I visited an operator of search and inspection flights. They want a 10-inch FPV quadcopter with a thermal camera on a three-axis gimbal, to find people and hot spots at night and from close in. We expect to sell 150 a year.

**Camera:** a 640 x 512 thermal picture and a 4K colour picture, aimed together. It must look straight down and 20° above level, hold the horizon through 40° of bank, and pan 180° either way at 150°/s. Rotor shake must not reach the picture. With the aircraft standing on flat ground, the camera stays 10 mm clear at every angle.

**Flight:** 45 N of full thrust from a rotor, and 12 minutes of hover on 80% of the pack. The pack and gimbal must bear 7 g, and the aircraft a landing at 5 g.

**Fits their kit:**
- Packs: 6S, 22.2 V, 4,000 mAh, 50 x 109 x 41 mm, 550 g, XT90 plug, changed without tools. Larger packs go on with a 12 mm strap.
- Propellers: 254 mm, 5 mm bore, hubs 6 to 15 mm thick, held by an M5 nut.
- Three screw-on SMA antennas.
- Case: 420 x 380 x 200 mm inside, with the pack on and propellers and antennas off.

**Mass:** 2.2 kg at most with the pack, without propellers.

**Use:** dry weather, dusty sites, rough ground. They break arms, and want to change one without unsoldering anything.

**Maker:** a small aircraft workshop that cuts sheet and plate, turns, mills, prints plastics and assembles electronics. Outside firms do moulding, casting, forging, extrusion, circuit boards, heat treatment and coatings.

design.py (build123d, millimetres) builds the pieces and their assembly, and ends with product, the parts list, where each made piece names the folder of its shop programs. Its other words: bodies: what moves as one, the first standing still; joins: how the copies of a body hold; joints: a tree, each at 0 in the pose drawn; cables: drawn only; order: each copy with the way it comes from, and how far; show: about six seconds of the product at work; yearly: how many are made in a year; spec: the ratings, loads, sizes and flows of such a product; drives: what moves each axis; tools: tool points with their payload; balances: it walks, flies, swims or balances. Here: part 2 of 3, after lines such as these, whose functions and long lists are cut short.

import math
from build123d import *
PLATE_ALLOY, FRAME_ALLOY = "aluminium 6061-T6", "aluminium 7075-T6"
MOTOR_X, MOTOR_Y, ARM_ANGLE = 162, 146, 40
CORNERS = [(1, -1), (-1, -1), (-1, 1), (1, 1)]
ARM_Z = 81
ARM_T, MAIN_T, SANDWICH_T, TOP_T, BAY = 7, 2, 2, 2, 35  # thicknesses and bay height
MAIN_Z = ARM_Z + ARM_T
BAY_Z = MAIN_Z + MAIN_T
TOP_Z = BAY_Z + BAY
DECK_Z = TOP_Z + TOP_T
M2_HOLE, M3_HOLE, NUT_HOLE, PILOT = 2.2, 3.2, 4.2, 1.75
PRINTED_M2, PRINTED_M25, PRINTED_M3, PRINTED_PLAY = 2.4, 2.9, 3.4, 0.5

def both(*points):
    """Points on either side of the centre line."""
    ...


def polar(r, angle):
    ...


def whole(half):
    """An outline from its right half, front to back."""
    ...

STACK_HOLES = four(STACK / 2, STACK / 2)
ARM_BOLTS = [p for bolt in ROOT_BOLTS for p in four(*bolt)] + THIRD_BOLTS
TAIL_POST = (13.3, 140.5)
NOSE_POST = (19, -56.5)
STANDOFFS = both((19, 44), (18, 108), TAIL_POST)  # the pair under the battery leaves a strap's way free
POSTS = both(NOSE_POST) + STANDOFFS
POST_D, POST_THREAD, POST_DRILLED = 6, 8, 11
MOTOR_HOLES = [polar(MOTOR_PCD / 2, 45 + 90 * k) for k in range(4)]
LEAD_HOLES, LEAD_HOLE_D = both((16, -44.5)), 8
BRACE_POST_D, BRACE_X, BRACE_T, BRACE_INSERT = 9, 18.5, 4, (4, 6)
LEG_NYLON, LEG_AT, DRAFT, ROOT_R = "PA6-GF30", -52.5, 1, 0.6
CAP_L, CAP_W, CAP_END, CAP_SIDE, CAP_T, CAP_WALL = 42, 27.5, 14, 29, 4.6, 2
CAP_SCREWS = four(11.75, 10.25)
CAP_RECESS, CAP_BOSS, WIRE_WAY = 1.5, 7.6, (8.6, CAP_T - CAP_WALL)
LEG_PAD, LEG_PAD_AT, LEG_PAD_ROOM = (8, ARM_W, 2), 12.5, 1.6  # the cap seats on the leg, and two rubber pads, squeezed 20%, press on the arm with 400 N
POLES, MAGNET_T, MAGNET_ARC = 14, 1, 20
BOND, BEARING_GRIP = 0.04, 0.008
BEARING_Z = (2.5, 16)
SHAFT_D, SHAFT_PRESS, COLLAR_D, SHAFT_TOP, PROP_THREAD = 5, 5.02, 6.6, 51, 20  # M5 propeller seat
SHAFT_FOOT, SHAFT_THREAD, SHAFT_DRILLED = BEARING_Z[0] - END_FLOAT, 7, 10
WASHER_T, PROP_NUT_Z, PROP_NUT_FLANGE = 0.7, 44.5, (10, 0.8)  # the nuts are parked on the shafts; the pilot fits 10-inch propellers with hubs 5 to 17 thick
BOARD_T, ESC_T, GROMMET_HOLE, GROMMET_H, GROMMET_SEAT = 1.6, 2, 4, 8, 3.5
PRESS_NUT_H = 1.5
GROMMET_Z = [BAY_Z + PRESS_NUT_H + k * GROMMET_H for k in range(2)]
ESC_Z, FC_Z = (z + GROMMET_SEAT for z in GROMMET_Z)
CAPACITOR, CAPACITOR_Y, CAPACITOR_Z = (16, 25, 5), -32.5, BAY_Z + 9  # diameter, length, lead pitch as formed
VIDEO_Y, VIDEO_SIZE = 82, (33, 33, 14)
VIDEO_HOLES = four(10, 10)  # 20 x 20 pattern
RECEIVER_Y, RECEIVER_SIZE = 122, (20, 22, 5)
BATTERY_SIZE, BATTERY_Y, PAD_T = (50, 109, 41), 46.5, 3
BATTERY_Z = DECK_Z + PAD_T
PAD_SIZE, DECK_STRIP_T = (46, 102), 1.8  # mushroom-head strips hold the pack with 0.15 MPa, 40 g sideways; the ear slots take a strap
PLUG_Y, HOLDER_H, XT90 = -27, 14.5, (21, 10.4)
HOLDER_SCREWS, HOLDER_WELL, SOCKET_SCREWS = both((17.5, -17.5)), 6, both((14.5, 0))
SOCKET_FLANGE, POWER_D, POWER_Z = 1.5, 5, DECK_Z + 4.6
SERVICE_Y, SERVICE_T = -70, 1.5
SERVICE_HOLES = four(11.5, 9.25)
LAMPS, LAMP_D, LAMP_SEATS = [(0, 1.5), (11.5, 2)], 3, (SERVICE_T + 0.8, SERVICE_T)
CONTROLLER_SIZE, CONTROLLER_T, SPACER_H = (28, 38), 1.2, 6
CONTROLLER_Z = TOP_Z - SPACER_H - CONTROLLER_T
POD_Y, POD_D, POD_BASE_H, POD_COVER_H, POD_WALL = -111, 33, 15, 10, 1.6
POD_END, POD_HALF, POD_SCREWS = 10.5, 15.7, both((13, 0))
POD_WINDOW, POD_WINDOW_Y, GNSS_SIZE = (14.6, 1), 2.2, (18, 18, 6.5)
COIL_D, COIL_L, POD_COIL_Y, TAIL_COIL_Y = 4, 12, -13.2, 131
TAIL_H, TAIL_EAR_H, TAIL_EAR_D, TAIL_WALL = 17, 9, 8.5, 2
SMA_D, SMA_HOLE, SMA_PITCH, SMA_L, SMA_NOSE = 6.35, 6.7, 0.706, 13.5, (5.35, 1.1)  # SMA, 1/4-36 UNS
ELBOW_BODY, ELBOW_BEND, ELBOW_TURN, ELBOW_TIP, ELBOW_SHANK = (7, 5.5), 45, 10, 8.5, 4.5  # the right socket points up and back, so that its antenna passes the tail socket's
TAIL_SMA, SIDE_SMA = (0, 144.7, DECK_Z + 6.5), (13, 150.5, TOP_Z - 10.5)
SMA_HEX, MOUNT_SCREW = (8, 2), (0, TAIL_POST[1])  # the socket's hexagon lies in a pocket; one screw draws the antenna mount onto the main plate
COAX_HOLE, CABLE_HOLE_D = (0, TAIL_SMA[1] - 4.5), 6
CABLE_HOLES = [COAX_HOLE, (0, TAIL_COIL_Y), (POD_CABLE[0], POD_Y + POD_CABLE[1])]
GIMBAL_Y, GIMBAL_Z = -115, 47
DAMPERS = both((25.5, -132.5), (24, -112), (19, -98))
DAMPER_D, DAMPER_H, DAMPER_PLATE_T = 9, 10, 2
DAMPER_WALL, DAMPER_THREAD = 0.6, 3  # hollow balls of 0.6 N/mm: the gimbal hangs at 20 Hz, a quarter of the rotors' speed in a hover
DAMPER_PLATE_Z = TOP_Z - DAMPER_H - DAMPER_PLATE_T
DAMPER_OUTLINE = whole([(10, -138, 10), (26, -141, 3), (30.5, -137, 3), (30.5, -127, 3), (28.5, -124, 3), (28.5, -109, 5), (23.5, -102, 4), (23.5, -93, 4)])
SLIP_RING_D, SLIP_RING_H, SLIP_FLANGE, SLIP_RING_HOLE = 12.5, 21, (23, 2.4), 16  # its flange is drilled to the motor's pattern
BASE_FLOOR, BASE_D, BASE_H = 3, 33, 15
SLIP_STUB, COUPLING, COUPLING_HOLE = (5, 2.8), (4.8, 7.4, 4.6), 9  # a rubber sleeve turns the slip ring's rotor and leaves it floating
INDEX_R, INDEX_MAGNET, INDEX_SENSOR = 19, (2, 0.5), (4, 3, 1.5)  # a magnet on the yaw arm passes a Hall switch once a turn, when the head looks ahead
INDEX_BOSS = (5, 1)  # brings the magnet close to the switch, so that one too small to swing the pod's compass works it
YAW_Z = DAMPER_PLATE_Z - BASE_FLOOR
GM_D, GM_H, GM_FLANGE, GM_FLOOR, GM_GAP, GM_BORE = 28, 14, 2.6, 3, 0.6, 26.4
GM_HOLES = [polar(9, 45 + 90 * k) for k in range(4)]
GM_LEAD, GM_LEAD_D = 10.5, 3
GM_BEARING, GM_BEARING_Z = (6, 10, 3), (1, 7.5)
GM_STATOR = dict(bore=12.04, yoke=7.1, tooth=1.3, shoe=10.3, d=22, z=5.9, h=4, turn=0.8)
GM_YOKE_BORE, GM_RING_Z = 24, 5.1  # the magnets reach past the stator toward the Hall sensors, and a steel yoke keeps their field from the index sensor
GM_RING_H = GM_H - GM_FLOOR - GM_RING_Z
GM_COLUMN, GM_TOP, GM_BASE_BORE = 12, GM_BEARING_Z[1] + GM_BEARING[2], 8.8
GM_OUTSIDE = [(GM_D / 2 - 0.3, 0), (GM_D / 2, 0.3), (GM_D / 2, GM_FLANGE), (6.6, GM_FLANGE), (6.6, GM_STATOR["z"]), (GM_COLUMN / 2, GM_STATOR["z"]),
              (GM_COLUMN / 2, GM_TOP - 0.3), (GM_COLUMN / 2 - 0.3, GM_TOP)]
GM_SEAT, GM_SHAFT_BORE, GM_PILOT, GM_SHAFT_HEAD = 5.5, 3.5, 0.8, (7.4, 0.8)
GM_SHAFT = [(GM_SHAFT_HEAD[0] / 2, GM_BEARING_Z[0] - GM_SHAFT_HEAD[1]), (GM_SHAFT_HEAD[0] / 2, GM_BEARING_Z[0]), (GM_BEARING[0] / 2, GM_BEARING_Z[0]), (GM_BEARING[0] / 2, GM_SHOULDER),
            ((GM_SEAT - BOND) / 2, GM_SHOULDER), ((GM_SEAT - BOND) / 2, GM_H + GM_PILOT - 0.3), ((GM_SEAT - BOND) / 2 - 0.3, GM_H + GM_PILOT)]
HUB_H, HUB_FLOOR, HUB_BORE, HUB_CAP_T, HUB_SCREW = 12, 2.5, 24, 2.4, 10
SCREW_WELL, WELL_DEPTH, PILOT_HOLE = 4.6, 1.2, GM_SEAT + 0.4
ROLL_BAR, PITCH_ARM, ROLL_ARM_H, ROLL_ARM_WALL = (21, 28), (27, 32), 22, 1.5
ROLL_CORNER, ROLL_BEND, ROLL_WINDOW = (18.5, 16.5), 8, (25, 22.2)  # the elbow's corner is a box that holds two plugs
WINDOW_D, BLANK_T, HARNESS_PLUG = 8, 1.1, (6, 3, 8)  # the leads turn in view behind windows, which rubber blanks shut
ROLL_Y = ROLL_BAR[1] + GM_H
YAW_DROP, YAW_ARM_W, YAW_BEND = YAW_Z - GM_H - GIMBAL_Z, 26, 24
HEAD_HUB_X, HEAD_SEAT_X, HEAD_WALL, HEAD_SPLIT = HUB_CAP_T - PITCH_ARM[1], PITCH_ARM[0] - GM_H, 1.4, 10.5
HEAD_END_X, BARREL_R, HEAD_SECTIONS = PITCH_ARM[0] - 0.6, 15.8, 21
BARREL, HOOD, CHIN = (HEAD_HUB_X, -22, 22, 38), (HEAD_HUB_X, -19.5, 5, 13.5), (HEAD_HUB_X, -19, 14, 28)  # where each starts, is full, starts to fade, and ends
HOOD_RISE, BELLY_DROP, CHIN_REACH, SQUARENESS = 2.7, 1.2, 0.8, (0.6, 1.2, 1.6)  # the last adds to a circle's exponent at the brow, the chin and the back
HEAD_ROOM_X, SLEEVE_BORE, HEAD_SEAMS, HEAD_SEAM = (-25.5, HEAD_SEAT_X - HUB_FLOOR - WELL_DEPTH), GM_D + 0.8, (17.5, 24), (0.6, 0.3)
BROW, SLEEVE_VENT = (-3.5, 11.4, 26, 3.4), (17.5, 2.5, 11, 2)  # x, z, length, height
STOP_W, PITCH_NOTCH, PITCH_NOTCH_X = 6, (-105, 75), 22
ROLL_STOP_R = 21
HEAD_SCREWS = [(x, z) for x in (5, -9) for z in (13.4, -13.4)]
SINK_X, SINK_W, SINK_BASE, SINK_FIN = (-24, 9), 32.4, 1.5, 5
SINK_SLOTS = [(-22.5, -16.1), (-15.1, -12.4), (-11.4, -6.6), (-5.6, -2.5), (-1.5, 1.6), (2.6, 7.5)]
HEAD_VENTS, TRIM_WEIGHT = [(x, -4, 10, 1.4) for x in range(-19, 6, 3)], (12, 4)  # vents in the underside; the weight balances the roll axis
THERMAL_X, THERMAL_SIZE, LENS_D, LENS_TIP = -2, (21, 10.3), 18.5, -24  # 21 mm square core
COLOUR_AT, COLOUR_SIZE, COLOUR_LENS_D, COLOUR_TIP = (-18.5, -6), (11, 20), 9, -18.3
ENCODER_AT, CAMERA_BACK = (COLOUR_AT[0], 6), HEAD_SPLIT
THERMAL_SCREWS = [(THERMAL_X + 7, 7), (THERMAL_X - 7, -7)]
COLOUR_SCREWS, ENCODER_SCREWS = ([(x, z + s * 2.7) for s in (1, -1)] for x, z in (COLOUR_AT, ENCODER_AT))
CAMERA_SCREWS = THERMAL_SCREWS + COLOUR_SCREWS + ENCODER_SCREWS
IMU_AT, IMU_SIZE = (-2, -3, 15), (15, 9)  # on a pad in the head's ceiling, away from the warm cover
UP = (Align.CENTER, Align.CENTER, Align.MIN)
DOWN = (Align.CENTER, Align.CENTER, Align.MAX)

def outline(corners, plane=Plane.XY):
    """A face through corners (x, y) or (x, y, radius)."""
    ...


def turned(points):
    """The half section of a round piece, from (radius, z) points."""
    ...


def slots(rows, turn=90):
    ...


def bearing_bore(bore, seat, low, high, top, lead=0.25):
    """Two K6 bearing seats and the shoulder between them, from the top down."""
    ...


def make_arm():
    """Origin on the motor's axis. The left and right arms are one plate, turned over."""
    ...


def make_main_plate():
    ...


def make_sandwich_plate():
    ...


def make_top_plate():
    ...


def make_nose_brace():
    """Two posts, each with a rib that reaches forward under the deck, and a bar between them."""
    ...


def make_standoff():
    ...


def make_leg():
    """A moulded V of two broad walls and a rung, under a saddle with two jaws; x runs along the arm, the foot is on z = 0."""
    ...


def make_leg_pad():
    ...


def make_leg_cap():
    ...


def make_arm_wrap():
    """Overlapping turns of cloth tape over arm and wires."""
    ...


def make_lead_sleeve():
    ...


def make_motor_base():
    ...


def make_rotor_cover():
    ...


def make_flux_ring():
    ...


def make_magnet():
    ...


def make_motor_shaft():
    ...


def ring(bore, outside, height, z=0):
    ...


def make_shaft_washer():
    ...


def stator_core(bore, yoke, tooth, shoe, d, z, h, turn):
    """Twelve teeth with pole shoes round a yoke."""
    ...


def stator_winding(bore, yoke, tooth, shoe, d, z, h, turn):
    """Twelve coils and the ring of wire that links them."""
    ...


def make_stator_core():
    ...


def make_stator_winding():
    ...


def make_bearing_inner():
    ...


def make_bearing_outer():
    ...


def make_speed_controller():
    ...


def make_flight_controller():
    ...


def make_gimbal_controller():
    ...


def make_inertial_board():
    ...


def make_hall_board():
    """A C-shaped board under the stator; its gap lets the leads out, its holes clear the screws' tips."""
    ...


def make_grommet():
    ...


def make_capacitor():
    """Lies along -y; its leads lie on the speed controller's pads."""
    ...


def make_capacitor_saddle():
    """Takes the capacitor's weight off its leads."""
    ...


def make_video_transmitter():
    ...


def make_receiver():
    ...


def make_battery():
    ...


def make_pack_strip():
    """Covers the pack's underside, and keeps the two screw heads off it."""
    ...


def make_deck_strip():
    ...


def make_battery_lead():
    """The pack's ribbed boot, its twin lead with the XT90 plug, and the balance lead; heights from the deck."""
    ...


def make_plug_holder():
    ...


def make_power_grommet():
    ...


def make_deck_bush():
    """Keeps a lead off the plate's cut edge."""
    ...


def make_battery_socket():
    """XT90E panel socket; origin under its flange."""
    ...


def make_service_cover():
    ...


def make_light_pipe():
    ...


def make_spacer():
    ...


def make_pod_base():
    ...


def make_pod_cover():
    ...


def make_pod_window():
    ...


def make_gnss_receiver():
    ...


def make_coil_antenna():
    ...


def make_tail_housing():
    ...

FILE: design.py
def make_antenna_mount():
    """Slides over the rear standoffs and fills the bay's height."""
    x, y, z = SIDE_SMA[0], SIDE_SMA[1], SIDE_SMA[2] - BAY_Z
    with BuildPart() as part:
        for low, high in ((0, 2.5), (15, 18), (BAY - 2.5, BAY - 0.4)):
            with BuildSketch(Plane.XY.offset(low)):
                with Locations((0, TAIL_POST[1])):
                    SlotCenterToCenter(2 * TAIL_POST[0], POST_D + 3)
                with Locations((0, (TAIL_POST[1] + y) / 2)):
                    Rectangle(12, y - TAIL_POST[1])
            extrude(amount=high - low)
        with Locations(*both(TAIL_POST)):
            Cylinder(POST_D / 2 + 1.5, 18, align=UP)
            Hole((POST_D + PRINTED_PLAY) / 2)
        with Locations((*COAX_HOLE, BAY)):
            Hole(CABLE_HOLE_D / 2 - 0.8, 5)
        with BuildSketch(Plane.XZ.offset(-y)):
            with Locations((0, z)):
                SlotCenterToCenter(2 * x, 12)
            Rectangle(12, BAY - 0.4, align=(Align.CENTER, Align.MIN))
            with Locations(*both((x, z))):
                Circle(SMA_HOLE / 2, mode=Mode.SUBTRACT)
        extrude(amount=-TAIL_WALL)
        with BuildSketch(Plane.XZ.offset(-y)):
            with Locations((0, z)):
                SlotCenterToCenter(2 * x, 12)
            with Locations((x, z)):
                RegularPolygon(SMA_HEX[0] / 2 + 0.15, 6, major_radius=False, rotation=30, mode=Mode.SUBTRACT)
            with Locations((-x, z)):
                Rectangle(13, 13, mode=Mode.SUBTRACT)  # room for a spanner on the elbow's nut
        extrude(amount=SMA_HEX[1])
        with Locations(MOUNT_SCREW):
            Cylinder(2.6, 6, align=UP)
            Cylinder(PILOT / 2, 6, align=UP, mode=Mode.SUBTRACT)
    return part.part


def sma_barrel(length):
    r, (nose, reach) = SMA_D / 2, SMA_NOSE
    with BuildPart() as part:
        revolve(turned([(0, 0), (r, 0), (r, length - reach - 0.5), (nose / 2, length - reach), (nose / 2, length), (2.3, length), (2.3, length - 2), (0, length - 2)]), Axis.Z)
    return part.part


def make_sma_socket():
    """Right-angle bulkhead socket; origin on its shoulder, the lead leaves to -y."""
    with BuildPart() as part:
        with BuildSketch():
            RegularPolygon(SMA_HEX[0] / 2, 6, major_radius=False)
        extrude(amount=-SMA_HEX[1])
        Box(5.5, 5.5, 6.3, align=DOWN)
        add(sma_barrel(SMA_L))
        with Locations((0, -3, -4.5)):
            Cylinder(1.4, 6, rotation=(90, 0, 0))
    return part.part


def make_sma_elbow():
    """Angled socket that goes in from outside; origin on its shoulder, it bends toward +x."""
    (side, length), (c, s) = ELBOW_BODY, polar(1, ELBOW_BEND)
    half, mitre = side / 2, side / 2 * math.tan(math.radians(ELBOW_BEND / 2))
    knee = (2 * mitre * s, 2 * mitre * c)
    with BuildPart() as part:
        extrude(outline([(-half, 0), (half, 0), (half, length - mitre), (knee[0] - half, length + mitre + knee[1]), (-half, length + mitre)], Plane.XZ), half, both=True)
        chamfer(part.faces().sort_by(Axis.Y)[0].edges() + part.faces().sort_by(Axis.Y)[-1].edges(), 0.3)
        Cylinder(SMA_D / 2, ELBOW_SHANK, align=DOWN)
        with Locations(Location((0, 0, length), (0, ELBOW_BEND, 0))):
            add(sma_barrel(ELBOW_TIP))
    return part.part


def make_sma_nut():
    return nut(SMA_D, 8, 1.8)


# ================================================================ gimbal
def make_damper():
    """A thin-walled ball with a threaded boss inside each end."""
    r, neck, boss, end = DAMPER_D / 2, 3.3, 2.2, 0.8
    with BuildPart() as part:
        with BuildSketch(Plane.XZ):
            with BuildLine():
                ThreePointArc((neck, 0), (r, DAMPER_H / 2), (neck, DAMPER_H))
                ThreePointArc((neck - 0.3, end), (r - DAMPER_WALL, DAMPER_H / 2), (neck - 0.3, DAMPER_H - end))
                for face, way in ((0, 1), (DAMPER_H, -1)):
                    Polyline(*[(x, face + way * z) for x, z in ((neck, 0), (1.5, 0), (1.5, DAMPER_THREAD), (boss, DAMPER_THREAD), (boss, end), (neck - 0.3, end))])
            make_face()
        revolve(axis=Axis.Z)
    return part.part


def make_damper_plate():
    with BuildPart() as part:
        extrude(outline(DAMPER_OUTLINE), DAMPER_PLATE_T)
        with Locations(*DAMPERS):
            Hole(M3_HOLE / 2)
        with Locations((0, GIMBAL_Y + GM_LEAD)):
            Hole(GM_LEAD_D / 2)
        with Locations(*[(x, GIMBAL_Y + y) for x, y in GM_HOLES]):
            Hole(M2_HOLE / 2)
        with Locations((0, GIMBAL_Y)):
            Hole(COUPLING_HOLE / 2)
    return part.part


def make_gimbal_base():
    """Seat and shroud of the yaw motor; origin on its top face."""
    r, seat = BASE_D / 2, (GM_D + PRINTED_PLAY) / 2
    with BuildPart() as part:
        revolve(turned([(COUPLING_HOLE / 2, 0), (r, 0), (r, 2 - BASE_H, 1), (r - 0.8, -BASE_H), (seat + 0.5, -BASE_H), (seat + 0.5, -BASE_FLOOR - 2.5), (seat, -BASE_FLOOR - 2), (seat, -BASE_FLOOR), (COUPLING_HOLE / 2, -BASE_FLOOR)]), Axis.Z)
        with Locations((0, INDEX_R, -BASE_H)):
            Box(7.5, 7.5, 6, align=UP)  # holds the index sensor
            Box(INDEX_SENSOR[0] + 0.4, INDEX_SENSOR[1] + 0.4, INDEX_SENSOR[2], align=UP, mode=Mode.SUBTRACT)
            Cylinder(1, 6, align=UP, mode=Mode.SUBTRACT)
        with Locations(*GM_HOLES):
            Hole(PRINTED_M2 / 2)
        with Locations((0, GM_LEAD)):
            Hole(M3_HOLE / 2)
    return part.part


def make_slip_ring_body():
    with BuildPart() as part:
        Cylinder(SLIP_FLANGE[0] / 2, SLIP_FLANGE[1], align=UP)
        Cylinder(SLIP_RING_D / 2, SLIP_RING_H, align=UP)
        Cylinder(3.05, 6, align=UP, mode=Mode.SUBTRACT)
        with Locations(*GM_HOLES):
            Hole(M2_HOLE / 2)
        with Locations((0, GM_LEAD + 0.5)):
            Hole(2.2)
    return part.part


def make_slip_ring_rotor():
    """Its leads leave the stub's end, and go straight down the yaw shaft."""
    r, reach = SLIP_STUB[0] / 2, SLIP_STUB[1]
    with BuildPart() as part:
        revolve(turned([(0, 5.95), (3, 5.95), (3, 0), (r, 0), (r, 0.3 - reach), (r - 0.3, -reach), (GM_SHAFT_BORE / 2, -reach), (GM_SHAFT_BORE / 2, 0), (0, 0)]), Axis.Z)
    return part.part


def make_slip_ring_coupling():
    return ring(*COUPLING)


def make_index_sensor():
    with BuildPart() as part:
        Box(*INDEX_SENSOR, align=UP)
    return part.part


def disc(d, height):
    with BuildPart() as part:
        Cylinder(d / 2, height, align=UP)
    return part.part


def make_harness_plug():
    """A keyed in-line pair, mated; the leads leave both ends."""
    with BuildPart() as part:
        Box(*HARNESS_PLUG)
        chamfer(part.edges().filter_by(Axis.Z).group_by(Axis.Y)[-1].sort_by(Axis.X)[-1], 0.6)
    return part.part


def make_gimbal_motor_base():
    with BuildPart() as part:
        revolve(turned([*GM_OUTSIDE, *bearing_bore(GM_BASE_BORE, GM_BEARING[1], GM_BEARING_Z[0] + GM_BEARING[2], GM_BEARING_Z[1], GM_TOP, 0.2)]), Axis.Z)
        with Locations(*GM_HOLES):
            Cylinder(1, GM_FLANGE, align=UP, mode=Mode.SUBTRACT)
        with Locations((GM_LEAD, 0)):
            Cylinder(GM_LEAD_D / 2, GM_FLANGE, align=UP, mode=Mode.SUBTRACT)
    return part.part


def make_gimbal_motor_cup():
    r, rim, floor = GM_D / 2, GM_FLANGE + GM_GAP, GM_H - GM_FLOOR
    with BuildPart() as part:
        revolve(turned([(GM_BORE / 2, rim), (r, rim), (r, GM_H - 0.4), (r - 0.4, GM_H), (GM_SEAT / 2, GM_H), (GM_SEAT / 2, floor), (GM_BORE / 2, floor)]), Axis.Z)
        with Locations(*[(x, y, GM_H) for x, y in GM_HOLES]):
            Hole(1, GM_FLOOR)
    return part.part


def make_gimbal_shaft():
    with BuildPart() as part:
        revolve(turned([(GM_SHAFT_BORE / 2, GM_SHAFT[0][1]), *GM_SHAFT, (GM_SHAFT_BORE / 2, GM_SHAFT[-1][1])]), Axis.Z)
    return part.part


def make_gimbal_stator_core():
    return stator_core(**GM_STATOR)


def make_gimbal_winding():
    return stator_winding(**GM_STATOR)


def make_gimbal_magnet_ring():
    return ring(GM_STATOR["d"] + 0.6, GM_YOKE_BORE, GM_RING_H, GM_RING_Z)


def make_gimbal_rotor_yoke():
    return ring(GM_YOKE_BORE, GM_BORE - BOND, GM_RING_H, GM_RING_Z)


def make_gimbal_bearing_inner():
    return ring(GM_BEARING[0], 8.1, GM_BEARING[2])


def make_gimbal_bearing_outer():
    return ring(8.4, GM_BEARING[1], GM_BEARING[2])


def make_gimbal_shim():
    return ring(GM_BEARING[0] + 0.1, 8, GM_H - GM_FLOOR - GM_TOP, GM_TOP)


def make_lead_bush():
    """Lines the hole that the motor's leads pass."""
    return ring(GM_LEAD_D - 0.7, GM_LEAD_D, GM_FLANGE)


def hub_room(depth):
    """The hollow of a hub under its cap, with two screw bosses; the cap lies on z = 0."""
    with BuildPart() as part:
        Cylinder(HUB_BORE / 2, depth, align=DOWN)
        with Locations(*both((HUB_SCREW, 0))):
            Cylinder(2.5, depth, align=DOWN, mode=Mode.SUBTRACT)
            Cylinder(PILOT / 2, depth + HUB_FLOOR, align=DOWN)
    return part.part


# Where the hub caps lie, from the point where the gimbal's axes cross
YAW_CAP = Plane((0, 0, YAW_DROP - HUB_H), x_dir=(1, 0, 0), z_dir=(0, 0, -1))
ROLL_CAP = Plane((0, ROLL_Y + HUB_H, 0), x_dir=(1, 0, 0), z_dir=(0, 1, 0))
HEAD_CAP = Plane((HEAD_HUB_X, 0, 0), x_dir=(0, 0, 1), z_dir=(-1, 0, 0))


def make_hub_cap():
    with BuildPart() as part:
        Cylinder(GM_D / 2, HUB_CAP_T, align=UP)
        fillet(part.edges().group_by(Axis.Z)[-1], 1.2)
        with BuildSketch():
            Circle(HUB_BORE / 2 - 0.2)
            Circle(HUB_BORE / 2 - 1.2, mode=Mode.SUBTRACT)
            Rectangle(GM_D, 11, mode=Mode.SUBTRACT)
            Rectangle(11, GM_D, mode=Mode.SUBTRACT)
        extrude(amount=-1)
        with Locations(*[(x, y, HUB_CAP_T) for x, y in both((HUB_SCREW, 0))]):
            CounterBoreHole(PRINTED_M2 / 2, SCREW_WELL / 2, WELL_DEPTH)
    return part.part


def make_yaw_arm():
    """A box-section elbow from the yaw motor's cup down to the roll motor's flange; origin where the axes cross."""
    def elbow(inset, start):
        top, back, low, front = YAW_DROP - inset, ROLL_Y + HUB_H - inset, YAW_DROP - HUB_H + inset, ROLL_Y + inset
        return outline([(start, top), (back, top, YAW_BEND - inset), (back, start), (front, start), (front, low, YAW_BEND - HUB_H + inset), (start, low)], Plane.YZ)

    with BuildPart() as part:
        extrude(elbow(0, 0), YAW_ARM_W / 2, both=True)
        fillet([e for side in (0, -1) for e in part.faces().sort_by(Axis.X)[side].edges() if e.length > HUB_H + 1], 1.5)
        for cap in (YAW_CAP, ROLL_CAP):
            with BuildSketch(cap):
                Circle(GM_D / 2)
            extrude(amount=-HUB_H)
        finger = [(ROLL_BAR[0] + 2, ROLL_STOP_R), (ROLL_Y + 1, ROLL_STOP_R), (ROLL_Y + 1, YAW_DROP - HUB_H + 1), (ROLL_BAR[0] + 2, YAW_DROP - HUB_H + 1)]
        extrude(outline(finger, Plane.YZ), STOP_W / 2, both=True)  # roll stop
        extrude(elbow(HUB_FLOOR, 4), YAW_ARM_W / 2 - HUB_FLOOR, both=True, mode=Mode.SUBTRACT)
        with Locations((0, INDEX_R, YAW_DROP)):
            Cylinder(INDEX_BOSS[0] / 2, INDEX_BOSS[1], align=UP)
        with Locations((0, INDEX_R, YAW_DROP + INDEX_BOSS[1])):
            Hole(INDEX_MAGNET[0] / 2 + 0.1, INDEX_MAGNET[1])
        for cap in (YAW_CAP, ROLL_CAP):
            with Locations(cap):
                add(hub_room(HUB_H - HUB_FLOOR), mode=Mode.SUBTRACT)
                Hole(PILOT_HOLE / 2, HUB_H)
                with Locations(*GM_HOLES):
                    Hole(PRINTED_M2 / 2, HUB_H)
        with Locations(Plane((0, ROLL_Y + HUB_H, GM_LEAD), z_dir=(0, 1, 0))):
            Hole(GM_LEAD_D / 2, HUB_H)
    return part.part


def make_roll_arm():
    """A box-section elbow from the roll motor's cup round to the pitch motor's flange; origin where the axes cross."""
    (front, back), (inner, outer), (x, y), wall = ROLL_BAR, PITCH_ARM, ROLL_CORNER, ROLL_ARM_WALL
    hubs = [(Plane((0, front, 0), z_dir=(0, -1, 0), x_dir=(1, 0, 0)), back - front), (Plane.YZ.offset(outer), outer - inner)]
    room = [(12, back - wall), (outer - wall, back - wall, ROLL_BEND - wall), (outer - wall, y + wall), (x + wall, y + wall), (x + wall, front + wall), (12, front + wall)]
    with BuildPart() as part:
        extrude(outline([(0, back), (outer, back, ROLL_BEND), (outer, 0), (inner, 0), (inner, y), (x, y), (x, front), (0, front)]), ROLL_ARM_H / 2, both=True)
        fillet([e for side in (0, -1) for e in part.faces().sort_by(Axis.Z)[side].edges() if e.length > ROLL_BEND + 4 and e.center().X + e.center().Y > outer + 5], 1)
        for face, thickness in hubs:
            with BuildSketch(face):
                Circle(GM_D / 2)
            extrude(amount=-thickness)
        with BuildSketch(hubs[0][0]):
            RectangleRounded(ROLL_STOP_R + 1, ROLL_ARM_H, 1.5, align=(Align.MAX, Align.CENTER))
        extrude(amount=-hubs[0][1])  # roll lug
        tooth = [(PITCH_NOTCH_X + 0.6, SLEEVE_BORE / 2), (inner, SLEEVE_BORE / 2), (inner, y), (PITCH_NOTCH_X + 0.6, y)]
        extrude(outline(tooth), STOP_W / 2, both=True)  # pitch stop
        extrude(outline(room), ROLL_ARM_H / 2 - wall, both=True, mode=Mode.SUBTRACT)
        with Locations((0, (front + back) / 2, 0)):
            Box(x, back - front - 2 * wall, 6, align=(Align.MIN, Align.CENTER, Align.CENTER), mode=Mode.SUBTRACT)
        with Locations(((inner + outer) / 2, 0, 0)):
            Box(outer - inner - 2 * BLANK_T, y + 2 * wall, 6, align=(Align.CENTER, Align.MIN, Align.CENTER), mode=Mode.SUBTRACT)
        for face, thickness in hubs:
            with Locations(face):
                with Locations(*GM_HOLES):
                    CounterBoreHole(PRINTED_M2 / 2, SCREW_WELL / 2 - 0.1, thickness - HUB_FLOOR, thickness)
                Hole(PILOT_HOLE / 2, thickness)
        with Locations(hubs[1][0]):
            Hole(WINDOW_D / 2, BLANK_T)
        with Locations((*ROLL_WINDOW, ROLL_ARM_H / 2)):
            Hole(WINDOW_D / 2, 2 * wall)
        with Locations(Plane((inner + 2, GM_LEAD, 0), z_dir=(1, 0, 0))):
            Hole(GM_LEAD_D / 2, 2)
    return part.part


def swell(x, start, full, fade, end):
    """Eases from 0 up to 1 and down again."""
    share = max(0, min(1, (x - start) / (full - start), (end - x) / (end - fade)))
    return share * share * (3 - 2 * share)


def head_skin(inset):
    """A smooth loft through superelliptic sections."""
    sections = []
    for k in range(HEAD_SECTIONS):
        x = HEAD_HUB_X + (HEAD_END_X - HEAD_HUB_X) * k / (HEAD_SECTIONS - 1)
        r, hood, chin = GM_D / 2 + (BARREL_R - GM_D / 2) * swell(x, *BARREL), swell(x, *HOOD), swell(x, *CHIN)
        points = []
        for angle in range(0, 360, 15):
            y, z = polar(1, angle)
            deep, high = r if y > 0 else r + CHIN_REACH * chin, r + hood * (HOOD_RISE if z > 0 else BELLY_DROP)
            n = 2 + (SQUARENESS[2] * hood if y > 0 else SQUARENESS[0] * hood if z > 0 else SQUARENESS[1] * chin)
            points.append((x, *polar((abs(y / deep) ** n + abs(z / high) ** n) ** (-1 / n) - inset, angle)))
        sections.append(Face(Wire(Spline(points, periodic=True))))
    with BuildPart() as part:
        loft(sections)
    return part.part


def head_slice(skin, start, end):
    with BuildPart() as part:
        add(skin)
        with Locations(((start + end) / 2, 0, 0)):
            Box(end - start, 2 * GM_D, 2 * GM_D, mode=Mode.INTERSECT)
    return part.part

def make_head_shell():
    """Open at the back between its end walls; origin where the axes cross."""
    wall, (seam_w, seam_depth) = HEAD_ROOM_X[1], HEAD_SEAM
    skin, seam_floor = head_skin(0), head_skin(seam_depth)
    with BuildPart() as room:
        add(head_slice(head_skin(HEAD_WALL), *HEAD_ROOM_X))
        with Locations(IMU_AT):
            Box(*IMU_SIZE, 4, align=UP, mode=Mode.SUBTRACT)  # leaves the inertial board's pad
    with BuildPart() as part:
        add(skin)
        for x in HEAD_SEAMS:
            with Locations((x, 0, 0)):
                Box(seam_w, 2 * GM_D, 2 * GM_D, mode=Mode.SUBTRACT)
            add(head_slice(seam_floor, x - seam_w / 2, x + seam_w / 2))
        with Locations((COLOUR_AT[0], -10, COLOUR_AT[1])):
            Cone(8.8, COLOUR_LENS_D / 2 + 2, -10 - COLOUR_TIP, rotation=(90, 0, 0), align=UP)
        with BuildSketch(Plane.XZ.offset(10)):
            with Locations(BROW[:2]):
                SlotOverall(*BROW[2:])
        extrude(amount=6.2)
        fillet(part.faces().filter_by(Plane.XZ).sort_by_distance((BROW[0], -16, BROW[1]))[0].outer_wire().edges(), 0.8)
        add(room.part, mode=Mode.SUBTRACT)
        with Locations(HEAD_CAP):
            add(hub_room(5.3), mode=Mode.SUBTRACT)
        with BuildSketch(Plane.XZ.offset(-2)):
            with Locations(*HEAD_SCREWS):
                Circle(2.5)
        extrude(amount=2 - HEAD_SPLIT)
        with Locations((SINK_X[0] - 0.3, HEAD_SPLIT, 0)):
            Box(wall - SINK_X[0] + 0.3, GM_D, 2 * GM_D, align=(Align.MIN, Align.MIN, Align.CENTER), mode=Mode.SUBTRACT)
        with BuildSketch(Plane.XZ.offset(-HEAD_SPLIT)):
            with Locations(*HEAD_SCREWS):
                Circle(PILOT / 2)
        extrude(amount=HEAD_SPLIT - 2, mode=Mode.SUBTRACT)
        with BuildSketch(Plane.YZ.offset(HEAD_SEAT_X)):
            Circle(SLEEVE_BORE / 2)
        extrude(amount=GM_H, mode=Mode.SUBTRACT)
        notch = [(0, 0), *[polar(GM_D, angle) for angle in (PITCH_NOTCH[0], sum(PITCH_NOTCH) / 2, PITCH_NOTCH[1])]]
        extrude(outline(notch, Plane.YZ.offset(PITCH_NOTCH_X)), PITCH_ARM[0] - PITCH_NOTCH_X, mode=Mode.SUBTRACT)
        with BuildSketch(Plane.XY.offset(-12.5)):
            add(slots(HEAD_VENTS))
        extrude(amount=-6, mode=Mode.SUBTRACT)
        with Locations(Plane((wall, 0, 0), x_dir=(0, 1, 0), z_dir=(-1, 0, 0))):
            Hole(PILOT_HOLE / 2, 4)
            with Locations(*GM_HOLES):
                CounterBoreHole(PRINTED_M2 / 2, SCREW_WELL / 2 - 0.1, WELL_DEPTH, 4)
        with BuildSketch(Plane.XZ.offset(8)):
            with Locations((THERMAL_X, 0)):
                Circle(LENS_D / 2 + 0.2)
            with Locations(COLOUR_AT):
                Circle(COLOUR_LENS_D / 2 + 0.2)
        extrude(amount=20, mode=Mode.SUBTRACT)
        with BuildSketch(Plane.XZ.offset(GM_D / 2 - 1)):
            with Locations(SLEEVE_VENT[:2]):
                SlotOverall(*SLEEVE_VENT[2:])
        extrude(amount=6, mode=Mode.SUBTRACT)
    return part.part


def make_head_cover():
    """A finned plate; the cameras lie on z = 0. The fins are bevelled to swing past the roll arm."""
    (left, right), half, top = SINK_X, SINK_W / 2, SINK_BASE + SINK_FIN
    with BuildPart() as part:
        extrude(outline(whole([(half, 0, 0), (half, SINK_BASE, 0), (half - SINK_FIN, top, 0)]), Plane.YZ.offset(left)), right - left)
        for start, end in SINK_SLOTS:
            with Locations(((start + end) / 2, 0, SINK_BASE)):
                Box(end - start, SINK_W, SINK_FIN, align=UP, mode=Mode.SUBTRACT)
        with Locations(*[(x, -z) for x, z in CAMERA_SCREWS + HEAD_SCREWS]):
            Hole(PRINTED_M2 / 2)
    return part.part


def camera(at, size, lens, screws):
    """A square core on the head's cover, and its lens toward -y from (radius, y) points."""
    with BuildPart() as part:
        with BuildSketch(Plane.XZ.offset(-CAMERA_BACK)):
            with Locations(at):
                RectangleRounded(size[0], size[0], 1)
        extrude(amount=size[1])
        if lens:
            barrel = outline([(at[0] + r, y) for r, y in [(0, CAMERA_BACK - size[1]), (lens[0][0], CAMERA_BACK - size[1]), *lens]], Plane.XY.offset(at[1]))
            revolve(barrel, Axis((at[0], 0, at[1]), (0, 1, 0)))
        with BuildSketch(Plane.XZ.offset(-CAMERA_BACK)):
            with Locations(*screws):
                Circle(1)
        extrude(amount=4.8, mode=Mode.SUBTRACT)
    return part.part


def make_thermal_camera():
    r = LENS_D / 2
    return camera((THERMAL_X, 0), THERMAL_SIZE, [(6.5, -7), (r, -9), (r, LENS_TIP + 0.5), (r - 0.5, LENS_TIP), (r - 1.6, LENS_TIP), (r - 2.2, LENS_TIP + 2), (0, LENS_TIP + 2)], THERMAL_SCREWS)


def make_thermal_lens():
    with BuildPart() as part:
        with Locations((THERMAL_X, LENS_TIP + 2, 0)):
            Cone(LENS_D / 2 - 2.3, 4, 1, rotation=(90, 0, 0), align=UP)
    return part.part


def make_colour_camera():
    return camera(COLOUR_AT, COLOUR_SIZE, [(COLOUR_LENS_D / 2, COLOUR_TIP + 0.8), (0, COLOUR_TIP + 0.8)], COLOUR_SCREWS)


def make_video_encoder():
    return camera(ENCODER_AT, COLOUR_SIZE, [], ENCODER_SCREWS)


def make_colour_lens():
    with BuildPart() as part:
        with Locations((COLOUR_AT[0], COLOUR_TIP + 0.8, COLOUR_AT[1])):
            Cylinder(COLOUR_LENS_D / 2, 0.8, rotation=(90, 0, 0), align=UP)
    return part.part


# ================================================================ standard fasteners
def button_screw(d, length):
    """ISO 7380."""
    head, high, key = {2.5: (4.7, 1.4, 1.5), 3: (5.7, 1.65, 2)}[d]
    with BuildPart() as part:
        revolve(turned([(0, -length), (0.38 * d, -length), (d / 2, 0.12 * d - length), (d / 2, 0), (head / 2, 0), (head / 2, 0.15 * high), (0.45 * head, 0.42 * high), (0.35 * head, 0.76 * high), (0.24 * head, high), (0, high)]), Axis.Z)
        with BuildSketch(Plane.XY.offset(high)):
            RegularPolygon(key / 2, 6, major_radius=False)
        extrude(amount=-0.65 * high, mode=Mode.SUBTRACT)
    return part.part


def pan_screw(length, tapping=False):
    """ISO 7045 M2, or a 2.2 mm thread-forming screw."""
    r, head, high, point = (1.1, 2.1, 1.8, (0.2, 1.76)) if tapping else (1, 2, 1.6, (0.75, 0.24))
    with BuildPart() as part:
        revolve(turned([(0, -length), (point[0], -length), (r, point[1] - length), (r, 0), (head, 0), (head, high / 2), (0.63 * head, high), (0, high)]), Axis.Z)
        with BuildSketch(Plane.XY.offset(high)):
            Rectangle(2, 0.5)
            Rectangle(0.5, 2)
        extrude(amount=-0.9, mode=Mode.SUBTRACT)
    return part.part


def nut(d, flats, high, collar=0):
    with BuildPart() as part:
        with BuildSketch():
            RegularPolygon(flats / 2, 6, major_radius=False)
        extrude(amount=high)
        if collar:
            with Locations((0, 0, high)):
                Cone(0.47 * flats, 0.4 * flats, collar, align=UP)
        Hole(d / 2)
    return part.part


def make_propeller_nut():
    with BuildPart() as part:
        add(nut(SHAFT_D, 8, 4.7, 1.5))
        add(ring(SHAFT_D, *PROP_NUT_FLANGE))
    return part.part


def make_press_nut():
    with BuildPart() as part:
        revolve(turned([(1.5, -0.9), (NUT_HOLE / 2, -0.9), (NUT_HOLE / 2, 0), (3.15, 0), (3.15, PRESS_NUT_H), (1.5, PRESS_NUT_H)]), Axis.Z)
    return part.part


# ================================================================ places
def at(points, z, y=0, flip=False):
    return [Location((px, y + py, z), (180 * flip, 0, 0)) for px, py in points]


def on(places, *local):
    return [place * spot for place in places for spot in local]


ARMS = [Location((sx * MOTOR_X, sy * MOTOR_Y, MAIN_Z), (0, 0, math.degrees(math.atan2(*polar(1, ARM_ANGLE)[::-1]) * sx * sy) + 180 * (sx < 0))) for sx, sy in CORNERS]
LEGS = on(ARMS, Pos(LEG_AT, 0, 0))
GIMBAL = Pos(0, GIMBAL_Y, GIMBAL_Z)
AXES = [GIMBAL * plane.location for plane in (Plane((0, 0, YAW_Z - GIMBAL_Z), x_dir=(0, 1, 0), z_dir=(0, 0, -1)),
                                              Plane((0, ROLL_Y, 0), x_dir=(0, 0, 1), z_dir=(0, -1, 0)),
                                              Plane((PITCH_ARM[0], 0, 0), x_dir=(0, 1, 0), z_dir=(-1, 0, 0)))]
CAPS = [GIMBAL * plane.location for plane in (YAW_CAP, ROLL_CAP, HEAD_CAP)]
SMAS = [Plane(p, x_dir=x, z_dir=(0, 1, 0)).location for p, x in ((TAIL_SMA, (-1, 0, 0)), (SIDE_SMA, (0, 0, 1)))]
ELBOW = Plane((-SIDE_SMA[0], SIDE_SMA[1] + TAIL_WALL, SIDE_SMA[2]), x_dir=(0, 0, 1), z_dir=(0, 1, 0)).location * Rot(0, 0, ELBOW_TURN)
POD_TOP = DECK_Z + POD_BASE_H + POD_COVER_H
PLUG_Z = 20
PLUGS = [(0, ROLL_Y + HUB_FLOOR + HARNESS_PLUG[1] / 2, PLUG_Z),
         *[(ROLL_CORNER[0] + ROLL_ARM_WALL + HARNESS_PLUG[0] / 2, ROLL_CORNER[1] + ROLL_ARM_WALL + HARNESS_PLUG[1] / 2 + k * (HARNESS_PLUG[1] + 0.1), 0) for k in range(2)]]
BLANKS = [GIMBAL * plane.location for plane in (Plane.YZ.offset(PITCH_ARM[1] - BLANK_T), Plane((*ROLL_WINDOW, ROLL_ARM_H / 2 - BLANK_T)))]


def from_behind(points, y):
    return [GIMBAL * Location((x, y, z), (-90, 0, 0)) for x, z in points]


if __name__ == "__main__":
    arm, leg, leg_cap, wrap, sleeve, standoff = make_arm(), make_leg(), make_leg_cap(), make_arm_wrap(), make_lead_sleeve(), make_standoff()
    base, cover, flux_ring, magnet, shaft, washer = make_motor_base(), make_rotor_cover(), make_flux_ring(), make_magnet(), make_motor_shaft(), make_shaft_washer()
    core, winding, inner, outer = make_stator_core(), make_stator_winding(), make_bearing_inner(), make_bearing_outer()
    gm_base, gm_cup, gm_shaft, gm_shim, hall = make_gimbal_motor_base(), make_gimbal_motor_cup(), make_gimbal_shaft(), make_gimbal_shim(), make_hall_board()
    gm_core, gm_winding, gm_ring, gm_yoke = make_gimbal_stator_core(), make_gimbal_winding(), make_gimbal_magnet_ring(), make_gimbal_rotor_yoke()
    gm_inner, gm_outer, hub_cap, damper = make_gimbal_bearing_inner(), make_gimbal_bearing_outer(), make_hub_cap(), make_damper()
    press_nut, grommet, spacer, coil, sma, sma_nut = make_press_nut(), make_grommet(), make_spacer(), make_coil_antenna(), make_sma_socket(), make_sma_nut()
    m3 = {length: button_screw(3, length) for length in (5, 6, 8, 10, 12, 14, 16, 35)}
    m2 = {length: pan_screw(length) for length in (5, 6, 10, 20)}
    cap_screw, tapping, hub_screw = button_screw(2.5, 8), pan_screw(6.5, tapping=True), pan_screw(6, tapping=True)
    prop_nut, stack_nut, brace_insert = make_propeller_nut(), nut(3, 5.5, 2.4, 1.6), ring(3, *BRACE_INSERT, -BRACE_INSERT[1])
    leg_insert, pod_insert, light_pipe, lead_bush = ring(2.5, 3.5, 4, -4), ring(2, 3, 3, -3), make_light_pipe(), make_lead_bush()
    power_grommet, deck_bush, leg_pad, plug, blank = make_power_grommet(), make_deck_bush(), make_leg_pad(), make_harness_plug(), disc(WINDOW_D + 0.3, BLANK_T)
    assembly = Compound(children=[
        Pos(0, 0, MAIN_Z) * make_main_plate(),  # Main plate-1
        Pos(0, 0, ARM_Z - SANDWICH_T) * make_sandwich_plate(),  # Sandwich plate-1
        Pos(0, 0, TOP_Z) * make_top_plate(),  # Top plate-1
        *[place * (Pos(0, 0, -ARM_T) if sx == sy else Rot(180, 0, 0)) * arm for place, (sx, sy) in zip(ARMS, CORNERS)],  # Arm
        *[place * press_nut for place in at(ARM_BOLTS + STACK_HOLES, BAY_Z) + at(HOLDER_SCREWS, TOP_Z, flip=True)],  # Press nut
        *[place * m3[14] for place in at(ARM_BOLTS, ARM_Z - SANDWICH_T, flip=True)],  # Arm screw
        *[place * m3[35] for place in at(STACK_HOLES, ARM_Z - SANDWICH_T, flip=True)],  # Stack screw
        *[place * standoff for place in at(STANDOFFS, BAY_Z)],  # Standoff
        Pos(0, 0, BAY_Z) * make_nose_brace(),  # Nose brace-1
        *[place * brace_insert for place in at(both(NOSE_POST), BAY_Z, flip=True) + at(both(NOSE_POST), TOP_Z)],  # Brace insert
        *[place * m3[8] for place in at(POSTS, MAIN_Z, flip=True) + at(POSTS[:6], DECK_Z)],  # Frame screw
        *[place * Pos(0, 0, -MAIN_Z) * leg for place in LEGS],  # Leg
        *[place * leg_insert for place in on(LEGS, *at(CAP_SCREWS, 0))],  # Leg insert
        *[place * leg_pad for place in on(LEGS, *at(both((LEG_PAD_AT, 0)), -ARM_T - LEG_PAD_ROOM))],  # Leg pad
        *[place * leg_cap for place in LEGS],  # Leg cap
        *[place * cap_screw for place in on(LEGS, *at(CAP_SCREWS, CAP_T - CAP_RECESS))],  # Cap screw
        *[place * wrap for place in ARMS],  # Arm wrap
        *[place * sleeve for place in ARMS],  # Lead sleeve
        *[place * base for place in ARMS],  # Motor base
        *[place * m3[10] for place in on(ARMS, *at(MOTOR_HOLES, -ARM_T, flip=True))],  # Motor screw
        *[place * core for place in ARMS],  # Stator core
        *[place * winding for place in ARMS],  # Stator winding
        *[place * outer for place in on(ARMS, *[Pos(0, 0, z) for z in BEARING_Z])],  # Bearing outer ring
        *[place * inner for place in on(ARMS, *[Pos(0, 0, z) for z in BEARING_Z])],  # Bearing inner ring
        *[place * shaft for place in ARMS],  # Motor shaft
        *[place * cover for place in ARMS],  # Rotor cover
        *[place * flux_ring for place in ARMS],  # Flux ring
        *[place * magnet for place in on(ARMS, *[Rot(0, 0, k * 360 / POLES) for k in range(POLES)])],  # Magnet
        *[place * Pos(0, 0, SHAFT_FOOT - WASHER_T) * washer for place in ARMS],  # Shaft washer
        *[place * m3[6] for place in on(ARMS, *at([(0, 0)], SHAFT_FOOT - WASHER_T, flip=True))],  # Shaft screw
        *[place * Pos(0, 0, PROP_NUT_Z) * prop_nut for place in ARMS],  # Propeller nut
        Pos(0, 0, ESC_Z) * make_speed_controller(),  # Speed controller-1
        Pos(0, 0, FC_Z) * make_flight_controller(),  # Flight controller-1
        *[place * grommet for z in GROMMET_Z for place in at(STACK_HOLES, z)],  # Grommet
        *[place * stack_nut for place in at(STACK_HOLES, GROMMET_Z[1] + GROMMET_H)],  # Stack nut
        Pos(0, CAPACITOR_Y, CAPACITOR_Z) * make_capacitor(),  # Capacitor-1
        Pos(0, CAPACITOR_Y - CAPACITOR[1] / 2, BAY_Z) * make_capacitor_saddle(),  # Capacitor saddle-1
        *[place * power_grommet for place in at(LEAD_HOLES, TOP_Z)],  # Power grommet
        *[place * deck_bush for place in at(CABLE_HOLES, TOP_Z)],  # Deck bush
        Pos(0, VIDEO_Y, BAY_Z) * make_video_transmitter(),  # Video transmitter-1
        *[place * m2[6] for place in at(VIDEO_HOLES, MAIN_Z, VIDEO_Y, flip=True)],  # Unit screw
        Pos(0, RECEIVER_Y, BAY_Z) * make_receiver(),  # Receiver-1
        Pos(0, 0, BAY_Z) * make_antenna_mount(),  # Antenna mount-1
        Location((*MOUNT_SCREW, MAIN_Z), (180, 0, 0)) * tapping,  # Mount screw-1
        Pos(0, 0, DECK_Z) * make_tail_housing(),  # Tail housing-1
        *[place * m3[16] for place in at(both(TAIL_POST), DECK_Z + TAIL_EAR_H)],  # Tail screw
        *[place * sma for place in SMAS],  # SMA socket
        ELBOW * make_sma_elbow(),  # SMA elbow-1
        *[place * sma_nut for place in [*on(SMAS, Pos(0, 0, TAIL_WALL)), ELBOW * Location((0, 0, -TAIL_WALL), (180, 0, 0))]],  # SMA nut
        Pos(0, TAIL_COIL_Y, DECK_Z + TAIL_H - COIL_D / 2) * coil,  # Coil antenna-1
        Pos(0, POD_Y + POD_COIL_Y, POD_TOP - COIL_D / 2 + 0.5) * coil,  # Coil antenna-2
        Pos(0, POD_Y, DECK_Z) * make_pod_base(),  # Pod base-1
        Pos(0, POD_Y, DECK_Z + POD_BASE_H) * make_pod_cover(),  # Pod cover-1
        Pos(0, POD_Y + POD_WINDOW_Y, POD_TOP - POD_WINDOW[1]) * make_pod_window(),  # Pod window-1
        Pos(0, POD_Y, DECK_Z + POD_BASE_H) * make_gnss_receiver(),  # GNSS receiver-1
        *[place * pod_insert for place in at(POD_SCREWS, DECK_Z + POD_BASE_H, POD_Y, flip=True)],  # Pod insert
        *[place * m2[20] for place in at(POD_SCREWS, TOP_Z, POD_Y, flip=True)],  # Pod screw
        Pos(0, SERVICE_Y, DECK_Z) * make_service_cover(),  # Service cover-1
        *[Pos(x, SERVICE_Y + y, DECK_Z + z) * light_pipe for (x, y), z in zip(LAMPS, LAMP_SEATS)],  # Light pipe
        Pos(0, SERVICE_Y, CONTROLLER_Z) * make_gimbal_controller(),  # Gimbal controller-1
        *[place * spacer for place in at(SERVICE_HOLES, TOP_Z - SPACER_H, SERVICE_Y)],  # Spacer
        *[place * m2[5] for place in at(SERVICE_HOLES, DECK_Z + SERVICE_T, SERVICE_Y)],  # Cover screw
        *[place * m2[5] for place in at(SERVICE_HOLES, CONTROLLER_Z, SERVICE_Y, flip=True)],  # Board screw
        Pos(0, 0, DECK_Z) * make_plug_holder(),  # Plug holder-1
        Pos(0, PLUG_Y, DECK_Z + HOLDER_H) * make_battery_socket(),  # Battery socket-1
        *[place * tapping for place in at(SOCKET_SCREWS, DECK_Z + HOLDER_H + SOCKET_FLANGE, PLUG_Y)],  # Holder screw
        *[place * m3[12] for place in at(HOLDER_SCREWS, DECK_Z + HOLDER_H - HOLDER_WELL)],  # Deck screw
        Pos(0, BATTERY_Y, DECK_Z) * make_deck_strip(),  # Deck strip-1
        Pos(0, BATTERY_Y, DECK_Z + DECK_STRIP_T) * make_pack_strip(),  # Pack strip-1
        Pos(0, BATTERY_Y, BATTERY_Z) * make_battery(),  # Battery-1
        Pos(0, 0, DECK_Z) * make_battery_lead(),  # Battery lead-1
        *[place * damper for place in at(DAMPERS, TOP_Z - DAMPER_H)],  # Damper
        *[place * m3[5] for place in at(DAMPERS, DECK_Z) + at(DAMPERS, DAMPER_PLATE_Z, flip=True)],  # Damper screw
        Pos(0, 0, DAMPER_PLATE_Z) * make_damper_plate(),  # Damper plate-1
        Pos(0, GIMBAL_Y, DAMPER_PLATE_Z) * make_gimbal_base(),  # Gimbal base-1
        Pos(0, GIMBAL_Y, TOP_Z - DAMPER_H) * make_slip_ring_body(),  # Slip ring body-1
        Pos(0, GIMBAL_Y, TOP_Z - DAMPER_H) * make_slip_ring_rotor(),  # Slip ring rotor-1
        Pos(0, GIMBAL_Y, YAW_Z - GM_SHAFT[0][1]) * make_slip_ring_coupling(),  # Slip ring coupling-1
        Pos(0, GIMBAL_Y + INDEX_R, DAMPER_PLATE_Z - BASE_H) * make_index_sensor(),  # Index sensor-1
        GIMBAL * Pos(0, INDEX_R, YAW_DROP + INDEX_BOSS[1] - INDEX_MAGNET[1]) * disc(*INDEX_MAGNET),  # Index magnet-1
        *[place * m2[10] for place in at(GM_HOLES, TOP_Z - DAMPER_H + SLIP_FLANGE[1], GIMBAL_Y)],  # Yaw screw
        *[place * gm_base for place in AXES],  # Gimbal motor base
        *[place * Pos(0, 0, GM_FLANGE) * hall for place in AXES],  # Hall board
        *[place * lead_bush for place in on(AXES, Pos(GM_LEAD, 0, 0)) + at([(0, GM_LEAD)], DAMPER_PLATE_Z, GIMBAL_Y)],  # Lead bush
        *[place * gm_core for place in AXES],  # Gimbal stator core
        *[place * gm_winding for place in AXES],  # Gimbal winding
        *[place * gm_outer for place in on(AXES, *[Pos(0, 0, z) for z in GM_BEARING_Z])],  # Gimbal bearing outer ring
        *[place * gm_inner for place in on(AXES, *[Pos(0, 0, z) for z in GM_BEARING_Z])],  # Gimbal bearing inner ring
        *[place * gm_shaft for place in AXES],  # Gimbal shaft
        *[place * gm_shim for place in AXES],  # Gimbal shim
        *[place * gm_ring for place in AXES],  # Gimbal magnet ring
        *[place * gm_yoke for place in AXES],  # Gimbal rotor yoke
        *[place * gm_cup for place in AXES],  # Gimbal motor cup
        *[place * m2[5] for place in on(AXES, *at(GM_HOLES, GM_H + HUB_FLOOR))],  # Cup screw
        *[place * m2[5] for place in on(AXES[1:], *at(GM_HOLES, -HUB_FLOOR, flip=True))],  # Flange screw
        GIMBAL * make_yaw_arm(),  # Yaw arm-1
        GIMBAL * make_roll_arm(),  # Roll arm-1
        *[GIMBAL * Pos(*spot) * plug for spot in PLUGS],  # Harness plug
        *[place * blank for place in BLANKS],  # Window blank
        *[place * hub_cap for place in CAPS],  # Hub cap
        *[place * hub_screw for place in on(CAPS, *at(both((HUB_SCREW, 0)), HUB_CAP_T - WELL_DEPTH))],  # Hub screw
        GIMBAL * make_head_shell(),  # Head shell-1
        GIMBAL * Location((0, HEAD_SPLIT, 0), (-90, 0, 0)) * make_head_cover(),  # Head cover-1
        CAPS[2] * Pos(0, 0, -TRIM_WEIGHT[1]) * disc(*TRIM_WEIGHT),  # Trim weight-1
        *[place * tapping for place in from_behind(HEAD_SCREWS, HEAD_SPLIT + SINK_BASE)],  # Head screw
        GIMBAL * make_thermal_camera(),  # Thermal camera-1
        GIMBAL * make_thermal_lens(),  # Thermal lens-1
        GIMBAL * make_colour_camera(),  # Colour camera-1
        GIMBAL * make_colour_lens(),  # Colour lens-1
        GIMBAL * make_video_encoder(),  # Video encoder-1
        *[place * m2[5] for place in from_behind(CAMERA_SCREWS, HEAD_SPLIT + SINK_BASE)],  # Camera screw
        GIMBAL * Location(IMU_AT, (180, 0, 0)) * make_inertial_board(),  # Inertial board-1
    ])


# ================================================================ product
def made(name, material, finish, **more):
    return {name: {"folder": name.lower().replace(" ", "_"), "material": material, "finish": finish, **more}}


def bought(name, what, finish=None, material=None, grams=None, **more):
    words = {"finish": finish, "material": material, "grams": grams, **more}
    return {name: {"bought": what, **{key: value for key, value in words.items() if value is not None}}}


def thread(male, d, pitch, start, end):
    return {"male": male, "d": d, "pitch": pitch, "from": list(start), "to": list(end)}


def each(name, count, group=1):
    """Names of the copies of a piece: the group-th run of count."""
    return [f"{name}-{(group - 1) * count + k + 1}" for k in range(count)]


def put(copies, way=None, travel=30, **more):
    return {"put": [copies] if isinstance(copies, str) else copies, **({"from": [round(v, 6) for v in way], "travel": travel} if way else {}), **more}


def way_of(place, local=(0, 0, 1)):
    return tuple((place * Pos(*local)).position - place.position)


ABOVE, BELOW, BEHIND, AHEAD = (0, 0, 1), (0, 0, -1), (0, 1, 0), (0, -1, 0)
NYLON, ANODISED, DARK_STEEL, STEEL = "#262628 plastic", "black anodised", "blackened steel", "stainless steel"
MOTOR_STATOR = "wound stator 3015, 12 slots, 900 rpm/V, 25 V 85 A peak"
GIMBAL_MOTOR = "frameless gimbal motor 2204, 12 V 0.03 N m"
GIMBAL_ROTOR = GIMBAL_MOTOR + ", 14-pole rotor ring, N38SH magnets in a steel yoke"
GIMBAL_BEARING = "ball bearing MR106ZZ 6x10x3"
BATTERY = "lithium-polymer battery pack 6S 22.2 V 4000 mAh with XT90 and balance leads"
SLIP_RING = "capsule slip ring 12.5 mm, 20 circuits 1 A and two twisted pairs for 100BASE-TX"
PACK_FASTENER = "self-adhesive mushroom-head reclosable fastener, low profile, die-cut pair 46 x 102"
THERMAL = "thermal camera core 640 x 512 with 13 mm germanium lens, USB video and control, 5 V 0.65 W"
COLOUR = "4K camera module, 84.5 degree lens, MIPI CSI-2, 5 V 2 W"

PIECES = {
    **{key: value for name in ("Main plate", "Top plate", "Damper plate", "Head cover") for key, value in made(name, PLATE_ALLOY, ANODISED).items()},
    **{key: value for name in ("Sandwich plate", "Arm") for key, value in made(name, FRAME_ALLOY, ANODISED).items()},
    **{key: value for name in ("Leg", "Leg cap") for key, value in made(name, LEG_NYLON, NYLON).items()},
    **{key: value for name in ("Antenna mount", "Tail housing", "Pod base", "Pod cover", "Service cover", "Plug holder", "Gimbal base", "Yaw arm", "Roll arm",
                               "Hub cap", "Head shell", "Nose brace") for key, value in made(name, "PA12", NYLON).items()},
    **{key: value for name in ("Speed controller", "Flight controller", "Gimbal controller", "Hall board", "Inertial board") for key, value in made(name, "FR4", "#16181a plastic").items()},
    **made("Standoff", "aluminium 6061-T6", ANODISED, threads=[thread(False, 3, 0.5, (0, 0, 0), (0, 0, POST_THREAD)), thread(False, 3, 0.5, (0, 0, BAY), (0, 0, BAY - POST_THREAD))]),
    **made("Motor base", "aluminium 6061-T6", ANODISED),
    **made("Rotor cover", "aluminium 7075-T6", ANODISED),
    **made("Flux ring", "mild steel S235", "#3a3a3e paint"),
    **made("Motor shaft", "stainless steel 420", STEEL),
    **made("Shaft washer", "brass C360", "brass"),
    **made("Gimbal motor base", "aluminium 6061-T6", ANODISED),
    **made("Gimbal motor cup", "aluminium 6061-T6", ANODISED),
    **made("Gimbal shaft", "stainless steel 303", STEEL),
    **made("Pod window", "acrylic", "#e6e3da plastic"),
    **bought("Press nut", "CLINCH M3", STEEL),
    **bought("Arm screw", "ISO7380 M3x14", STEEL),
    **bought("Stack screw", "ISO7380 M3x35", DARK_STEEL),
    **bought("Frame screw", "ISO7380 M3x8", STEEL),
    **bought("Tail screw", "ISO7380 M3x16", STEEL),
    **bought("Motor screw", "ISO7380 M3x10", DARK_STEEL),
    **bought("Shaft screw", "ISO7380 M3x6", DARK_STEEL),
    **bought("Deck screw", "ISO7380 M3x12", DARK_STEEL),
    **bought("Damper screw", "ISO7380 M3x5", DARK_STEEL),
    **bought("Cap screw", "ISO7380 M2.5x8", DARK_STEEL),
    **bought("Cup screw", "ISO7045 M2x5", DARK_STEEL),
    **bought("Flange screw", "ISO7045 M2x5", DARK_STEEL),
    **bought("Unit screw", "ISO7045 M2x6", DARK_STEEL),
    **bought("Camera screw", "ISO7045 M2x5", DARK_STEEL),
    **bought("Yaw screw", "ISO7045 M2x10", DARK_STEEL),
    **bought("Board screw", "ISO7045 M2x5", DARK_STEEL),
    **bought("Cover screw", "ISO7045 M2x5", DARK_STEEL),
    **bought("Pod screw", "ISO7045 M2x20", DARK_STEEL),
    **bought("Holder screw", "TAPPING 2.2x6.5", DARK_STEEL),
    **bought("Hub screw", "TAPPING 2.2x6", DARK_STEEL),
    **bought("Head screw", "TAPPING 2.2x6.5", DARK_STEEL),
    **bought("Mount screw", "TAPPING 2.2x6.5", DARK_STEEL),
    **bought("Propeller nut", "flanged nylon-insert lock nut M5, low", DARK_STEEL, "steel", 1.6, threads=[thread(False, SHAFT_D, 0.8, (0, 0, 0), (0, 0, 4.7))]),
    **bought("Stack nut", "ISO10511 M3"),
    **bought("Leg insert", "INSERT M2.5x4"),
    **bought("Pod insert", "INSERT M2x3"),
    **bought("Brace insert", "INSERT M3x6"),
    **bought("Index magnet", "MAGNET 2x0.5"),

    **bought("Bearing outer ring", "BEARING 685"),
    **bought("Bearing inner ring", "BEARING 685"),
    **bought("Stator core", MOTOR_STATOR, "#202422 paint", "electrical steel", 40),
    **bought("Stator winding", MOTOR_STATOR, "#8a4c26 paint", "copper", 26),
    **bought("Magnet", "neodymium arc magnet N52SH 15 x 5.6 x 1", "nickel", "neodymium", 0.62),
    **bought("Arm wrap", "cloth harness tape 19 mm", "#2a2a2c fabric", "fabric", 1.5),
    **bought("Leg pad", "self-adhesive rubber pad 8 x 12 x 2, 60 Shore A", "black rubber", "rubber EPDM", 0.2),
    **bought("Lead sleeve", "heat-shrink sleeve 8 mm", "black rubber", "rubber", 0.2),
    **bought("Grommet", "silicone stack grommet M3 x 8", "#e0b818 rubber", "silicone", 0.15),
    **bought("Capacitor", "electrolytic capacitor 2200 uF 35 V low ESR", "black plastic", "aluminium", 7.5),
    **bought("Video transmitter", "digital video transmitter 5.8 GHz, two-way 100BASE-TX port, 12 V 9 W, with heat sink", ANODISED, "aluminium", 32,
             threads=[thread(False, 2, 0.4, (x, y, 0), (x, y, 4.5)) for x, y in VIDEO_HOLES]),
    **bought("Receiver", "dual-band diversity radio receiver, 5 V 0.5 W", "#1d4a2c plastic", "FR4", 4),
    **bought("GNSS receiver", "GNSS receiver with compass and patch antenna, 5 V 0.2 W", "#c9b79a plastic", "ceramic", 7),
    **bought("Coil antenna", "coil antenna 868 MHz", "copper", "copper", 0.6),
    **bought("SMA socket", "SMA right-angle bulkhead socket with pigtail", "gold", "brass", 3.5, threads=[thread(True, SMA_D, SMA_PITCH, (0, 0, 0), (0, 0, SMA_L - SMA_NOSE[1]))]),
    **bought("SMA elbow", "SMA 45-degree bulkhead socket with pigtail, front mounting", "gold", "brass", 4.5, threads=[thread(True, SMA_D, SMA_PITCH, (0, 0, 0), (0, 0, -ELBOW_SHANK))]),
    **bought("SMA nut", "SMA bulkhead nut 1/4-36", "gold", "brass", 0.4, threads=[thread(False, SMA_D, SMA_PITCH, (0, 0, 0), (0, 0, 1.8))]),
    **bought("Light pipe", "light pipe 3 mm", "clear", "PC", 0.1),
    **bought("Spacer", "self-clinching standoff M2 x 8, tapped through", STEEL, "stainless steel", 0.6, threads=[thread(False, 2, 0.4, (0, 0, 0), (0, 0, SPACER_H + TOP_T))]),
    **bought("Battery", BATTERY, "#55565b plastic", "PVC", 520),
    **bought("Battery lead", BATTERY, "#1e1e20 plastic", "PVC", 28),
    **bought("Battery socket", "XT90E panel socket 90 A, 180 A in bursts", "black plastic", "PA6", 8),
    **bought("Deck strip", PACK_FASTENER, "black plastic", "PA6", 3),
    **bought("Pack strip", PACK_FASTENER, "black plastic", "PA6", 3),
    **bought("Power grommet", "rubber grommet for an 8 mm hole in a 2 mm panel", "black rubber", "rubber", 0.2),
    **bought("Deck bush", "neoprene sleeve 5 x 6 x 2", "black rubber", "rubber CR", 0.02),
    **bought("Capacitor saddle", "self-adhesive foam saddle 12 x 14", "black rubber", "foam", 0.1),
